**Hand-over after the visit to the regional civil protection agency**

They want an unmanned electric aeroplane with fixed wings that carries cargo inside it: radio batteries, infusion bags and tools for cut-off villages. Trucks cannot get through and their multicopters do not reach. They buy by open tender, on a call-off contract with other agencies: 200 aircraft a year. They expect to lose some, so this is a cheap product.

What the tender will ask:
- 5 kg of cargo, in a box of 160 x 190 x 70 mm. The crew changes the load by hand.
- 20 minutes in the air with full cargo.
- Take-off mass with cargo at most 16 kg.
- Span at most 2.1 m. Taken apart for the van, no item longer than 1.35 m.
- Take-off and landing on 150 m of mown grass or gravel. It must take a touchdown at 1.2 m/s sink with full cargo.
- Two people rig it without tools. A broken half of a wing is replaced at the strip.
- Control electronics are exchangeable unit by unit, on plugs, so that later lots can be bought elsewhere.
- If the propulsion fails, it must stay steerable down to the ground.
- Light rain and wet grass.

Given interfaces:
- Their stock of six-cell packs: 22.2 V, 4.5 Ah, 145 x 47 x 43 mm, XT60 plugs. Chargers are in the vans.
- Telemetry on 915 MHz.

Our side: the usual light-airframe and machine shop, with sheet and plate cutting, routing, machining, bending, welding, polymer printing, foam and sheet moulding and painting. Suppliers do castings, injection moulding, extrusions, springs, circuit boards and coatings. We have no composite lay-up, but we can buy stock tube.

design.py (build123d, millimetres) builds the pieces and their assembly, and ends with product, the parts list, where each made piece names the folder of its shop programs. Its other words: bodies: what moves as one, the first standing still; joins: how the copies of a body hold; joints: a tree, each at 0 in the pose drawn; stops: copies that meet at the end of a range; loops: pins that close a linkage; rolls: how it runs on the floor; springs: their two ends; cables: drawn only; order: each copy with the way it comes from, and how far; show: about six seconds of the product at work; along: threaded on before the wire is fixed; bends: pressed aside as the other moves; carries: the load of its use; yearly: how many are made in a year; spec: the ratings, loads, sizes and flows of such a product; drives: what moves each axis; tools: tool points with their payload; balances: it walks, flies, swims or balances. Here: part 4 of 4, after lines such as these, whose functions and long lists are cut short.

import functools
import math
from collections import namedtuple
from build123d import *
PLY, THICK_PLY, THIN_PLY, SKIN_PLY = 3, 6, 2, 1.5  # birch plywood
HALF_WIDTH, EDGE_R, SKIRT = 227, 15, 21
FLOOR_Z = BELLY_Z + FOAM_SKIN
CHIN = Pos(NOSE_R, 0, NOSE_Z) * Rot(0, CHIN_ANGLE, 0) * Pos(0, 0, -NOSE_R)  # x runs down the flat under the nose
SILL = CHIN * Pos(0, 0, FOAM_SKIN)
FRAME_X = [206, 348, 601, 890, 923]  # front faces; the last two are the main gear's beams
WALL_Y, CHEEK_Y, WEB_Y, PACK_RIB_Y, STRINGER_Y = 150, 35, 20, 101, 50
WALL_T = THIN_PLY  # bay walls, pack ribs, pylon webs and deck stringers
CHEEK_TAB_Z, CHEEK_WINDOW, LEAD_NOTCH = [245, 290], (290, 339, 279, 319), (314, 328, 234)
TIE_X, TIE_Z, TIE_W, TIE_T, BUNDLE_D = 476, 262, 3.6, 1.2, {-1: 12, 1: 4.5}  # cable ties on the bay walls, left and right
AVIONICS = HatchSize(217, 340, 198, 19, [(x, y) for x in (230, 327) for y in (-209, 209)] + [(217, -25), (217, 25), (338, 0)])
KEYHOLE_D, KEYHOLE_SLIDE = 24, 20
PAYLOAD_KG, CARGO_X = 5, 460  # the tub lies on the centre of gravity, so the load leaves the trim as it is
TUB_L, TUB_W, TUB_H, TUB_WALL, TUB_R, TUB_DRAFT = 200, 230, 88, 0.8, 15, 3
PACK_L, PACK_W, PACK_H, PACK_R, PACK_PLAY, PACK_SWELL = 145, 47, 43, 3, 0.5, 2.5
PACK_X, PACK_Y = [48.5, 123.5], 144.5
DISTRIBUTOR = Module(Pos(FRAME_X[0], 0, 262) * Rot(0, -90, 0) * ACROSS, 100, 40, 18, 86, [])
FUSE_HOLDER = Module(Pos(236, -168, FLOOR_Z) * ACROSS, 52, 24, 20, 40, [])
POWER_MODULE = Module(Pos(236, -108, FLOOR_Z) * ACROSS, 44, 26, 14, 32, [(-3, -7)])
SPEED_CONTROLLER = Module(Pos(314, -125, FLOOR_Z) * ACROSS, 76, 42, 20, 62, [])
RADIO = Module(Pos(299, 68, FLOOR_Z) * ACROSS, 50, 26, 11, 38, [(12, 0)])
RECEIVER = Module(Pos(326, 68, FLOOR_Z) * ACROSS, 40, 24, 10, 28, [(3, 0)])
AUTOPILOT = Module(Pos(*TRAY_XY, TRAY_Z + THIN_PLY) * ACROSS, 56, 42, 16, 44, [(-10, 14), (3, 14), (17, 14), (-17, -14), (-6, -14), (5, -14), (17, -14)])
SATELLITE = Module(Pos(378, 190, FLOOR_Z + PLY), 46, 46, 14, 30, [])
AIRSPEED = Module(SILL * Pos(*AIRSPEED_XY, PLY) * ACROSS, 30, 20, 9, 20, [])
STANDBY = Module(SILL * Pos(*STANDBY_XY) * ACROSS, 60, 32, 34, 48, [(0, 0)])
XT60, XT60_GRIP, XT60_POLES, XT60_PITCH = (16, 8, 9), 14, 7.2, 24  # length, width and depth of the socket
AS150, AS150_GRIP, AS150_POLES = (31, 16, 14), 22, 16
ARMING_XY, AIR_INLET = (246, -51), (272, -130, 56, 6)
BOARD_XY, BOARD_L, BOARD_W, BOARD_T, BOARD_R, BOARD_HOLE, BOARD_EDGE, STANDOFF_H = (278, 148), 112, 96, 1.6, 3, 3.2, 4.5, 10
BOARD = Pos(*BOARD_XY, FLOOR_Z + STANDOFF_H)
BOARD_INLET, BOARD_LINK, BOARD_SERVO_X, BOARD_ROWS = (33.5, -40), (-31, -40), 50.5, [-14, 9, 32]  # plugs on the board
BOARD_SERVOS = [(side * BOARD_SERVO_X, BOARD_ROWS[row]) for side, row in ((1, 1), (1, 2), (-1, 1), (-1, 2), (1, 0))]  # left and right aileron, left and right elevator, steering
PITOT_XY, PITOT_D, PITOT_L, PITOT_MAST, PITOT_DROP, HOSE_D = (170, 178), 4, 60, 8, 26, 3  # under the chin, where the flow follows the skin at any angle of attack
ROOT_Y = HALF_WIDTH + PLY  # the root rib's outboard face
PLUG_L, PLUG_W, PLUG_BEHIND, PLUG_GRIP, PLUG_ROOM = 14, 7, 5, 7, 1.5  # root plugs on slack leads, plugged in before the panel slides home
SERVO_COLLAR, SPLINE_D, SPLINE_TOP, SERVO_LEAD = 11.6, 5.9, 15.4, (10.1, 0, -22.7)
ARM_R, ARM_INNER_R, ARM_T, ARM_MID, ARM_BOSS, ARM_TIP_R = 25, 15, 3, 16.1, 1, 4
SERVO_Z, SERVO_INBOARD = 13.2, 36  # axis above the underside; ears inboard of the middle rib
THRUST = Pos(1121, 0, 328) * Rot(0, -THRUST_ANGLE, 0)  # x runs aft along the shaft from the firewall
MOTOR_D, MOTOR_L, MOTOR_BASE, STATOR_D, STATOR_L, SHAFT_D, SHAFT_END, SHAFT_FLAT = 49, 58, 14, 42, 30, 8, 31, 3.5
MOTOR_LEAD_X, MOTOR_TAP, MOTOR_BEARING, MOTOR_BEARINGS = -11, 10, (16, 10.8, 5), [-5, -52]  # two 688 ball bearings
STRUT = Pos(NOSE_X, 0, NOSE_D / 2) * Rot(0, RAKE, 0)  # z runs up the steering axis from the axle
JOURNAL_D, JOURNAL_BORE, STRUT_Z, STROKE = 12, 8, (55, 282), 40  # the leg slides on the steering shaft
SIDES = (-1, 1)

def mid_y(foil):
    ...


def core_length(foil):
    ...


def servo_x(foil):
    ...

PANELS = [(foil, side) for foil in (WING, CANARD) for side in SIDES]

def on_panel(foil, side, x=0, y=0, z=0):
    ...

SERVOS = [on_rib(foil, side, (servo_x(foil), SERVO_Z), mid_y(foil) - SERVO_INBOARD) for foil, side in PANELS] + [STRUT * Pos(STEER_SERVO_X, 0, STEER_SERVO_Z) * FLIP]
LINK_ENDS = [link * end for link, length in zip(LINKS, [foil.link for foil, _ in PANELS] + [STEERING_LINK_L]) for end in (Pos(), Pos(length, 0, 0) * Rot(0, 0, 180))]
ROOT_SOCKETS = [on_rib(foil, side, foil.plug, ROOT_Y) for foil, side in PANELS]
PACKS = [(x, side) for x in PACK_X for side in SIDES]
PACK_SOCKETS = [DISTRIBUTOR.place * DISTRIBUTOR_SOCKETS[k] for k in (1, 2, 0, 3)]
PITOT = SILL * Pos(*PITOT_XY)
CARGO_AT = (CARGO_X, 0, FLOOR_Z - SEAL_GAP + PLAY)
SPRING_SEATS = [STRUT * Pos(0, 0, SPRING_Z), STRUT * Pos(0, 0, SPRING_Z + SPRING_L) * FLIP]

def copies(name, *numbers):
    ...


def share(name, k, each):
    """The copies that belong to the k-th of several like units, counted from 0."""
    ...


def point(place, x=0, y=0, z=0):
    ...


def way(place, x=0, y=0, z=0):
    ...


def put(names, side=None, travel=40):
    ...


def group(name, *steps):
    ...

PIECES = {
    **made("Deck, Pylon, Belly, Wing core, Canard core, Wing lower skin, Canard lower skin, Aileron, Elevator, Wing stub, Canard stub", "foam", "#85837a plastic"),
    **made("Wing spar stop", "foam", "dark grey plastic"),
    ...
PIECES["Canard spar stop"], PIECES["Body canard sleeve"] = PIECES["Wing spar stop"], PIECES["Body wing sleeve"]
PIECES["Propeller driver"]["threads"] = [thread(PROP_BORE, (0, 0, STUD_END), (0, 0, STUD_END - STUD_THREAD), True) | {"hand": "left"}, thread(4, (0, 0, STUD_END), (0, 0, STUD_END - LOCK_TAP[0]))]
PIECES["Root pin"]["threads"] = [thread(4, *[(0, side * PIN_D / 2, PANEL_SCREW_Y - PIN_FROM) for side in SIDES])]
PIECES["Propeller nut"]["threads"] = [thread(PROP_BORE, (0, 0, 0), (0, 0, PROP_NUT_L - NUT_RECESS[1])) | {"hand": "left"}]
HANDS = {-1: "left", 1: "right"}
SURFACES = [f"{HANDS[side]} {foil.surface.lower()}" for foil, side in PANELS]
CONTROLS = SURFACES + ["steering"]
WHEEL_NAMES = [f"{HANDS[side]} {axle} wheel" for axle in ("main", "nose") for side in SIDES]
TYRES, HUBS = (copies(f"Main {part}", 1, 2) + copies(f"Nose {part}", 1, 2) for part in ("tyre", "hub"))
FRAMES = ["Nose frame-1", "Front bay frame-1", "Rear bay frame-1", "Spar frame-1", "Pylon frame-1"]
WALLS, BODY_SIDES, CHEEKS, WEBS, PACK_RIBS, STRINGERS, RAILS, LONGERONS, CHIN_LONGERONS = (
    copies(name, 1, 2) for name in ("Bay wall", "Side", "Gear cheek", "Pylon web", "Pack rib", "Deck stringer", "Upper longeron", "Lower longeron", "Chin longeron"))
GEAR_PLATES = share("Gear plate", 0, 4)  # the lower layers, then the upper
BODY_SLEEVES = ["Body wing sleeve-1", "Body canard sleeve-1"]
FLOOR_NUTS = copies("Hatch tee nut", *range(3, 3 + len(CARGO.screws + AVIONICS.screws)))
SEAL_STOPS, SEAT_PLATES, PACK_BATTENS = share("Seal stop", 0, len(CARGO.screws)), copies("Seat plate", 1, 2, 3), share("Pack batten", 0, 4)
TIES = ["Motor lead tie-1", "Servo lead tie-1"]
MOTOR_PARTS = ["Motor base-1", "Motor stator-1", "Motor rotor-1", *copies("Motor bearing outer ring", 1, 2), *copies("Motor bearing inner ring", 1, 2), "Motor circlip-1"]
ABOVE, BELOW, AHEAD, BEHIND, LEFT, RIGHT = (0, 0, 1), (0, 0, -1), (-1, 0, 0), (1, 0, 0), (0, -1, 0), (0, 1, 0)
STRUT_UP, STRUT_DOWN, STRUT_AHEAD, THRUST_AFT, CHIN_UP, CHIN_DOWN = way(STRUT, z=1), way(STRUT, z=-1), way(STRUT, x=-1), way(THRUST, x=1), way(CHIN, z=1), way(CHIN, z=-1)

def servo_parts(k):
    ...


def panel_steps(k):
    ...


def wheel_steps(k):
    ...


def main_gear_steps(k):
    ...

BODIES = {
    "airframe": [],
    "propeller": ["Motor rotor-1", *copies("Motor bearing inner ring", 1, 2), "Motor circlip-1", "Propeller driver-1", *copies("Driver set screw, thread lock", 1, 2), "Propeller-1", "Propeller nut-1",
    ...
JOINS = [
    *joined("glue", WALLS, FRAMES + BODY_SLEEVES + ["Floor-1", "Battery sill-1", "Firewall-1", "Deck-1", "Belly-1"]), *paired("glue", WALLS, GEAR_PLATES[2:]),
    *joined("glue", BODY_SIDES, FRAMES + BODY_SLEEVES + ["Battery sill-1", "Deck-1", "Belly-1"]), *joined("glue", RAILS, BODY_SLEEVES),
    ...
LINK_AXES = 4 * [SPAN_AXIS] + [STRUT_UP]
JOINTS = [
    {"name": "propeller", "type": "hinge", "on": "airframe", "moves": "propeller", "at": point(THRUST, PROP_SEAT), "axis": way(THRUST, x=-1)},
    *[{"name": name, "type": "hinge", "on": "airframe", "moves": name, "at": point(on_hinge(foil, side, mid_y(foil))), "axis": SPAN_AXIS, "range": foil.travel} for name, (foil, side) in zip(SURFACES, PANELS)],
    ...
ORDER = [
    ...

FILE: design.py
    group("nose box", put(CHEEKS[0]), put(["@seat 1"], RIGHT, 10), put(["@seat 2"], RIGHT, 10), put("Steering cradle-1", RIGHT, 10), put(CHEEKS[1], RIGHT, 10),
          put("Steering arm-1", STRUT_AHEAD, 60), put("Shaft spacer-1", STRUT_AHEAD, 60), put("Steering shaft-1", STRUT_DOWN, 100), put("Spring pin-1", STRUT_AHEAD, 50),
          put(servo_parts(4), STRUT_DOWN, 70), put(share("Servo screw", 4, 4), STRUT_DOWN, 12), {"put": ["@steering link"], "path": [way(STRUT, x=13), way(STRUT, z=-2), way(STRUT, x=15), way(STRUT, z=-60)]},
          put("Link screw, thread lock-5", STRUT_DOWN, 12), put("Link screw, thread lock-6", STRUT_UP, 12), put("@nose frame", AHEAD, 10), put(FRAMES[1], BEHIND, 10)),
    group("floor", put("Floor-1"), put(FLOOR_NUTS + ["Satellite receiver-1"], ABOVE, 10), put(["Hatch seal-1", *SEAL_STOPS, *copies("Module screw, nylon patch", 1, 2)], BELOW, 12)),
    group("sill", put("Battery sill-1"), put(copies("Hatch tee nut", 1, 2) + PACK_RIBS + ["Nose strip-1", "Airspeed sensor-1"], CHIN_UP, 10), put(CHIN_LONGERONS + ["Ballast bar-1"], CHIN_UP, 10),
          put(PACK_BATTENS[::2], LEFT, 20), put(PACK_BATTENS[1::2], RIGHT, 20), put(copies("Pack pad", 1, 2), CHIN_UP, 10), put(copies("Pack pad", 3, 4, 5, 6), CHIN_DOWN, 10), put(copies("Module screw, nylon patch", 3, 4), CHIN_DOWN, 12)),
    *[group(f"{HANDS[side]} gear plate", put(GEAR_PLATES[j]), put(GEAR_PLATES[j + 2], ABOVE, 10), put(share("Gear tee nut", j, 2), ABOVE, 10)) for j, side in enumerate(SIDES)],
    *[group(f"{HANDS[side]} side", put(BODY_SIDES[j]), put(RAILS[j], (0, -side, 0), 10), put(copies("Root pin", j + 1, j + 3), (0, -side, 0))) for j, side in enumerate(SIDES)],
    group("firewall", put("Firewall doubler-1"), put("Firewall-1", THRUST_AFT, 10), put(share("Firewall tee nut", 0, 4), way(THRUST, x=-1), 10)),
    put(WALLS), put("@nose box", BELOW, 120), put(FRAMES[2:], BELOW, 110),
    put(WEBS, BEHIND, 10), put("@firewall", THRUST_AFT, 15), put("@floor", BELOW, 25), put("@sill", CHIN_DOWN, 100), put("Keel-1", BELOW, 10),
    *[step for j, side in enumerate(SIDES) for step in (put(f"@{HANDS[side]} gear plate", BELOW, 15), put(LONGERONS[j], (0, side, 0), 15), put(f"@{HANDS[side]} side", (0, side, 0), 15))],
    put(BODY_SLEEVES, LEFT, 2 * HALF_WIDTH + 10), put(STRINGERS, ABOVE, 15), {"put": TIES, "in_place": "tied"},  # the harness is laid here
    put("Belly-1", STRUT_DOWN, 150), put("Air scoop-1", BELOW, 10), put("Pitot port-1", CHIN_DOWN, 20), put("Deck-1", ABOVE, 120), put("Pylon-1", ABOVE, 70),
    group("motor", put(MOTOR_PARTS), put("Motor plate-1", THRUST_AFT), put(share("Motor screw, thread lock", 0, 4), THRUST_AFT, 15)),
    put("@motor", THRUST_AFT, MOTOR_L + 10), put(share("Firewall screw, thread lock", 0, 4), THRUST_AFT, 15),
    put("Propeller driver-1", THRUST_AFT, 30), put(copies("Driver set screw, thread lock", 1, 2), RIGHT, 12),
    *main_gear_steps(0), *main_gear_steps(1), wheel_steps(2), wheel_steps(3),
    group("nose leg", put("Nose axle bolt-1"), put(f"@{WHEEL_NAMES[2]}", RIGHT, 80), put("Axle spacer-7", RIGHT, 60), put("Nose leg-1", RIGHT, 60), put("Axle spacer-8", RIGHT),
          put(f"@{WHEEL_NAMES[3]}", RIGHT), put("Axle nut-3", RIGHT, 15)),
    put("Spring seat-2", STRUT_DOWN, 150), put("Strut spring-1", STRUT_DOWN, 150), put("Strut buffer-1", STRUT_DOWN, 120), put("Spring seat-1", STRUT_DOWN, 60),
    put("@nose leg", STRUT_DOWN, 60), put("Strut pin-1", STRUT_AHEAD),
    put(["Wing spar-1", "Canard spar-1"], LEFT, 1000),
    *[step for k in range(4) for step in panel_steps(k)],
    group("autopilot", put("Avionics tray-1"), put("Flight controller-1", ABOVE, 15), put(copies("Module screw, nylon patch", 5, 6), BELOW, 12), put(share("Damper", 0, 4), BELOW, 10)),

    group("avionics", put("Avionics hatch-1"),
          put(["Main fuse-1", "Current sensor-1", "Speed controller-1", "Receiver-1", "Telemetry radio-1", "Power socket-1", *share("Standoff", 0, 4)], ABOVE, 15),
          put(copies("Module screw, nylon patch", *range(7, 17)) + share("Board screw, nylon patch", 0, 4), BELOW, 12),
          put("Power board-1", ABOVE, 20), put(share("Board screw, nylon patch", 1, 4), ABOVE, 10), put("@autopilot", ABOVE, 15)),
    put("@avionics", BELOW, 40), put(share("Hatch screw, nylon patch", 0, len(AVIONICS.screws)), BELOW, 12),
    *[{"put": [f"Battery-{k + 1}"], "path": [[0, side * (PACK_SWELL - PACK_Y), 0], way(CHIN, z=-60)]} for k, (_, side) in enumerate(PACKS)],
    {"put": share("Battery plug", 0, 4), "path": [[-15, 0, 0], [0, 0, -50]]},
    group("battery hatch", put("Battery hatch-1"), put(copies("Pack stop", 1, 2) + ["Standby battery-1"], CHIN_UP, 10), put(copies("Module screw, nylon patch", 19, 20), CHIN_DOWN, 12)),
    put("@battery hatch", CHIN_DOWN, 40), put(copies("Battery thumb screw", 1, 2), CHIN_DOWN, 12),
    group("cargo module", put("Cargo hatch-1"), put("Cargo tub-1", ABOVE, 10), put(copies("Strap bridge", 1, 2), ABOVE, TUB_H), {"put": ["Cargo strap-1"], "in_place": "threaded"}),
    put(share("Cargo thumb screw", 0, 4), BELOW, 12), {"put": ["@cargo module"], "path": [[KEYHOLE_SLIDE, 0, 0], [0, 0, -TUB_H - 10]]}, put("Cargo thumb screw-5", BELOW, 12),
    put("Propeller-1", THRUST_AFT), put("Propeller nut-1", THRUST_AFT, 20), put("Propeller lock washer-1", THRUST_AFT, 10), put("Propeller lock screw, thread lock-1", THRUST_AFT, 15),
    put("Arming plug-1", BELOW, 20),
]

# Battery rail, 22.2 V: four packs, each through an XT60 plug and its own 40 A fuse in the distributor; a pack gives 15 A rated and 23 A peak.
# Motor branch, 60 A rated, 90 A peak: 100 A fuse, current sensor, anti-spark arming plug, 100 A speed controller; three phases to the motor, all in 10 AWG.
# Full throttle on the ground draws 65 A at 22.2 V and 81 A on full packs. Pulling the arming plug stops the motor and leaves the servos live.
# Control branch, 22.2 V, 5 A peak: from the distributor's 7.5 A fuse, ahead of the motor's, to the power board; a fault of the drive leaves the aircraft gliding under control.
# Standby battery, 14.8 V, 0.45 Ah: to the power board behind a 10 A fuse and a diode, for a failed distributor; the board's converters work from 12 V up, where their peak of 111 W takes 9.3 A.
# A second diode, where the control branch enters the board, keeps the standby battery from feeding back into the distributor.
# Servo rails, 6 V, 4 A: a converter on the power board for each servo, which takes 2.6 A stalled. Each has a three-core lead, the four in the panels by way of the root plugs.
# Avionics rail, 5 V, 4 A, from the sixth converter: to the flight controller, in the lead that brings the servo pulses. It feeds
# receiver, telemetry radio, satellite receiver, airspeed sensor and current sensor, and signals the speed controller.
# Flight packs have no protection board: their fuses guard against a short circuit, and the speed controller's low-voltage cut-off and the flight controller's failsafe keep them from deep discharge.
# Power runs along the left channel and signals along the right.

POWER_WIRE, PACK_WIRE, FEED_WIRE, SERVO_WIRE, SIGNAL_WIRE, PLUG_HEIGHT = 5.5, 4.4, 2.4, 1.2, 2, 10


def lead(d, colour, *stations):
    """Each station is a point and the way in which the lead passes it."""
    return {"d": d, "finish": f"{colour} rubber", "through": [["airframe", [round(v, 2) for v in at], list(heading)] for at, heading in stations]}


def cores(d, colours, *stations):
    """Leads side by side."""
    return [lead(d, colour, *[([v + (k - (len(colours) - 1) / 2) * step * d for v, step in zip(at, (0.8, -0.8, 0.8))], heading) for at, heading in stations]) for k, colour in enumerate(colours)]


def servo_lead(*stations):
    return cores(SERVO_WIRE, ("brown", "red", "orange"), *stations)


def arch(start, end, rise):
    """The stations of a bow that leaves one point upward and comes down on another."""
    crest = ((start[0] + end[0]) / 2, (start[1] + end[1]) / 2, max(start[2], end[2]) + rise)
    return [(start, ABOVE), (crest, way(Pos(), *Vector(end[0] - start[0], end[1] - start[1]).normalized())), (end, BELOW)]


def top_of(module, x, y):
    return point(module.place, x, y, module.h)


def end_of(module, side, y=0, z=6):
    return point(module.place, side * module.l / 2, y, z)


def port(module, k=0):
    return top_of(module, *module.ports[k])


def board_plug(x, y):
    return point(BOARD, x, y, BOARD_T + PLUG_HEIGHT)


def pack_leads():
    leads = []
    for (x, side), plug in zip(PACKS, PACK_SOCKETS):
        for k, colour in ((-1, "red"), (1, "black")):
            end = point(plug, k * side * XT60_POLES / 2, z=-PLY - XT60_GRIP)
            under_spar = [(point(SILL, sum(PACK_X) / 2, end[1] + 14 * side, 11), way(SILL, 0.96, -0.28 * side))] if x == PACK_X[0] else []
            leads.append(lead(PACK_WIRE, colour, (point(SILL, x + k * XT60_POLES / 2, side * (PACK_Y - PACK_L / 2), 21), (0, -side, 0)), *under_spar, (end, BEHIND)))
    return leads + [
        lead(POWER_WIRE, "red", (end_of(DISTRIBUTOR, -1, -10, 9), LEFT), ((213, -95, 277), (0.5, -0.85, 0.1)), ((232, -WALL_Y, 278), (0.15, -0.98, 0)), (top_of(FUSE_HOLDER, -20, 0), BELOW)),
        lead(POWER_WIRE, "black", (end_of(DISTRIBUTOR, -1, 6, 9), LEFT), ((222, -96, 266), (0.6, -0.78, 0.1)), (top_of(POWER_MODULE, -17, -6), BELOW))]


def motor_leads():
    loop_in, loop_out = ((ARMING_XY[0] + k * AS150_POLES / 2, ARMING_XY[1], FLOOR_Z + AS150[2]) for k in SIDES)
    leads = [lead(POWER_WIRE, "red", (end_of(FUSE_HOLDER, 1, 6), RIGHT), (end_of(POWER_MODULE, -1, 6), RIGHT)), lead(POWER_WIRE, "red", *arch(top_of(POWER_MODULE, 13, 6), loop_in, 23))]
    for colour, start, y, rise in (("red", loop_out, 10, 24), ("black", top_of(POWER_MODULE, 12, -6), -8, 30)):
        end = end_of(SPEED_CONTROLLER, 1, y)
        leads.append(lead(POWER_WIRE, colour, (start, ABOVE), *arch((*start[:2], end[2] + 24), (end[0], end[1] + 24, end[2] + 24), rise), (end, LEFT)))
    for k, colour, (out, up) in ((-1, "red", (8.8, 0)), (0, "yellow", (3.1, 2.9)), (1, "black", (3.1, -2.9))):
        start, lane, abreast = end_of(SPEED_CONTROLLER, -1, -10 * k, 13), -191 + 7 * k, (POWER_WIRE + 0.3) * k
        leads.append(lead(POWER_WIRE, colour, (start, LEFT), ((start[0] + start[1] - lane, lane, 243), (0.98, 0, 0.2)), ((FRAME_X[1] + 40, lane + 4, 254 + up), (0.97, 0.2, 0.12)),
                          ((TIE_X, -WALL_Y - WALL_T / 2 - out, TIE_Z + up), BEHIND), ((FRAME_X[2], lane + 14, TIE_Z), BEHIND), ((670 - 8 * k, -WALL_Y, TIE_Z - 3), (0.7, 0.7, 0)),
                          ((790, -40 + 7 * k, 262), (0.8, 0.6, 0)), ((866, abreast, 265), BEHIND), ((FRAME_X[4], abreast, 258), (0.99, 0, -0.1)),
                          ((1010, abreast, 256), BEHIND), ((1090, abreast, 268), (0.87, 0, 0.5)), (point(THRUST, MOTOR_LEAD_X, abreast, 1.5 - MOTOR_D / 2), (0.1, 0, 0.99))))
    return leads


def root_end(k):
    return point(ROOT_SOCKETS[k], z=-PLY - PLUG_GRIP)


def servo_leads():
    headers = [board_plug(*spot) for spot in BOARD_SERVOS]
    lanes, leads = (170, 180), []
    for k, side in enumerate(SIDES):
        aft = [(headers[k], ABOVE), ((FRAME_X[1], lanes[k], TIE_Z), BEHIND), ((TIE_X, WALL_Y + WALL_T / 2 + BUNDLE_D[1] / 2 + 0.5 * side, TIE_Z + 0.5 * side), BEHIND), ((FRAME_X[2], lanes[k], TIE_Z), BEHIND)]
        over = [((780, WALL_Y, 244), LEFT), ((800, -WALL_Y, 244), LEFT)] if side < 0 else []
        leads += servo_lead(*aft, *over, ((866, side * 198, 265), BEHIND), ((FRAME_X[3] + PLY, side * 200, 259), (0.8, 0, -0.6)), (root_end(k), (0, side, 0)))
    leads += servo_lead((headers[2], ABOVE), ((FRAME_X[0], lanes[1], 290), (-0.95, 0, 0.3)), ((187, WALL_Y + 3, 296), LEFT), ((187, -WALL_Y - 3, 296), LEFT), (root_end(2), LEFT))
    leads += servo_lead((headers[3], ABOVE), ((FRAME_X[0], lanes[1] + 10, 270), AHEAD), (root_end(3), RIGHT))
    tail = point(SERVOS[4], *SERVO_LEAD)
    leads += servo_lead((headers[4], ABOVE), ((tail[0] + 8, 100, 286), LEFT), ((tail[0] + 8, CHEEK_Y, 285), LEFT), ((tail[0] + 12, 8, tail[2] - 1), (0, -0.95, -0.3)), (tail, STRUT_AHEAD))
    for k, (foil, side) in enumerate(PANELS):
        out, tail = (0, side, 0), point(SERVOS[k], *SERVO_LEAD)
        leads += servo_lead((point(ROOT_SOCKETS[k], z=PLUG_BEHIND), out), (point(on_panel(foil, side, foil.plug[0], ROOT_Y + core_length(foil) / 2, 9)), out),
                            (point(on_panel(foil, side, servo_x(foil) + SERVO_LEAD[0] + 9, mid_y(foil) - SERVO_INBOARD + SERVO_LEAD[2] - 9, 14)), out), (tail, way(foil.place, x=-1)))
    return leads


def avionics_leads():
    def under_box(x, k):
        """Along the hatch, through the cheeks' notches, and over to the flight controller."""
        return [*[((x, side * (CHEEK_Y + 1), FLOOR_Z + 3), RIGHT) for side in SIDES], *arch((x, CHEEK_Y + 10, FLOOR_Z + 14), port(AUTOPILOT, k), 12 + 2 * k)]

    hoses = [lead(HOSE_D, "white", *arch(point(PITOT, k * (HOSE_D + 1) / 2, z=PLY + 5), top_of(AIRSPEED, 3, -4 * k), 20)) for k in SIDES]
    return [*cores(FEED_WIRE, ("red", "black"), (end_of(DISTRIBUTOR, 1, -8, 9), RIGHT), ((212, 84, 280), (0.75, 0.6, 0.25)), ((280, 104, 288), (0.98, 0.15, -0.1)), (board_plug(*BOARD_INLET), BELOW)),
            *cores(FEED_WIRE, ("red", "black"), (port(STANDBY), ABOVE), ((108, 25, 292), (0.9, 0.43, 0)), ((160, 62, 286), (0.85, 0.5, -0.1)), ((207, 112, 272), (0.6, 0.6, -0.5)),
                   (board_plug(-BOARD_SERVO_X, BOARD_ROWS[0]), BELOW)),
            lead(SIGNAL_WIRE, "grey", (port(POWER_MODULE), ABOVE), ((280, -92, 260), (0.85, 0.5, 0)), ((313, -60, 243), (0.2, 0.55, -0.8)), *under_box(LEAD_NOTCH[0] + 4, 3)),
            lead(SIGNAL_WIRE, "white", (end_of(SPEED_CONTROLLER, 1, -18, 14), RIGHT), *under_box(LEAD_NOTCH[1] - 4, 4)),
            lead(3, "grey", *arch(board_plug(*BOARD_LINK), port(AUTOPILOT, 1), 16)),
            *[lead(SIGNAL_WIRE, "grey", *arch(port(module), port(AUTOPILOT, k), 15)) for module, k in ((RECEIVER, 5), (RADIO, 6))],
            lead(SIGNAL_WIRE, "grey", (top_of(SATELLITE, -12, 6), ABOVE), ((FRAME_X[1], 196, 272), (-0.9, -0.1, 0.4)), ((280, 130, 278), (-0.7, -0.7, 0)), (port(AUTOPILOT, 2), BELOW)),
            lead(SIGNAL_WIRE, "grey", (end_of(AIRSPEED, -1), LEFT), ((FRAME_X[0], 88, 252), (0.6, -0.4, 0.7)), ((226, 68, 270), (0.7, -0.7, 0)), (port(AUTOPILOT, 0), BELOW)),
            *hoses]


CABLES = pack_leads() + motor_leads() + servo_leads() + avionics_leads()

product = {
    "name": "Heavy lift fixed-wing UAV",
    "yearly": 200,
    "pieces": PIECES,
    "bodies": BODIES,
    "joins": JOINS,
    "joints": JOINTS,
    "loops": [{"between": [f"{name} link", body], "at": point(end), "axis": axis}  # ball joints that work in one plane
              for name, body, end, axis in zip(CONTROLS, SURFACES + ["nose gear"], LINK_ENDS[1::2], LINK_AXES)],
    "stops": [{"joint": "nose strut", "at": at, "between": ["Strut pin-1", "Steering shaft-1"]} for at in (0, STROKE)],
    "springs": [{"copy": "Strut spring-1", "from": ["nose leg", point(SPRING_SEATS[0])], "to": ["nose gear", point(SPRING_SEATS[1])]}],
    "bends": [["Strut buffer-1", "Spring seat-2"]],
    # The surfaces' and the steering's end points are set in the flight controller; the propeller's speed is the motor's without load.
    "drives": [{"joint": "propeller", "by": ["Motor stator-1", "Motor rotor-1"], "rated": 2, "peak": 3, "speed": 6200 * 6},
               *[{"joint": name, "by": servo_parts(k)[:2], "rated": round(0.66 * ratio, 2), "peak": round(2 * ratio, 1), "speed": round(375 / ratio)}
                 for k, (name, ratio) in enumerate(zip(CONTROLS, 4 * [1] + [ARM_R / ARM_INNER_R]))]],
    "tools": [{"on": "Cargo tub-1", "at": [CARGO_AT[0], 0, CARGO_AT[2] + TUB_WALL], "payload_kg": PAYLOAD_KG}],
    "carries": [{"on": ["Cargo tub-1"], "newtons": 9.81 * PAYLOAD_KG}],
    "balances": True,
    "rolls": {"along": list(AHEAD), "wheels": [list(pair) for pair in zip(WHEEL_NAMES, TYRES)]},
    "cables": CABLES,
    "order": ORDER,
    "show": [{"move": {"left aileron": 20, "right aileron": -20, "steering": 30}, "seconds": 0.8},
             {"move": {"left aileron": -20, "right aileron": 20, "steering": -30, "left elevator": -15, "right elevator": -15}, "seconds": 1.2},
             {"move": {"left aileron": 0, "right aileron": 0, "steering": 0, "left elevator": 0, "right elevator": 0, "propeller": 720}, "seconds": 1},
             {"move": {"propeller": 2880, "roll": 400}, "seconds": 1.5},
             {"move": {"propeller": 6480, "roll": 1400, "left elevator": 25, "right elevator": 25}, "seconds": 1.5, "steady": True}],
    "spec": {"size": [None, 1900, None], "grams": 8050, "volts": 22.2},
}
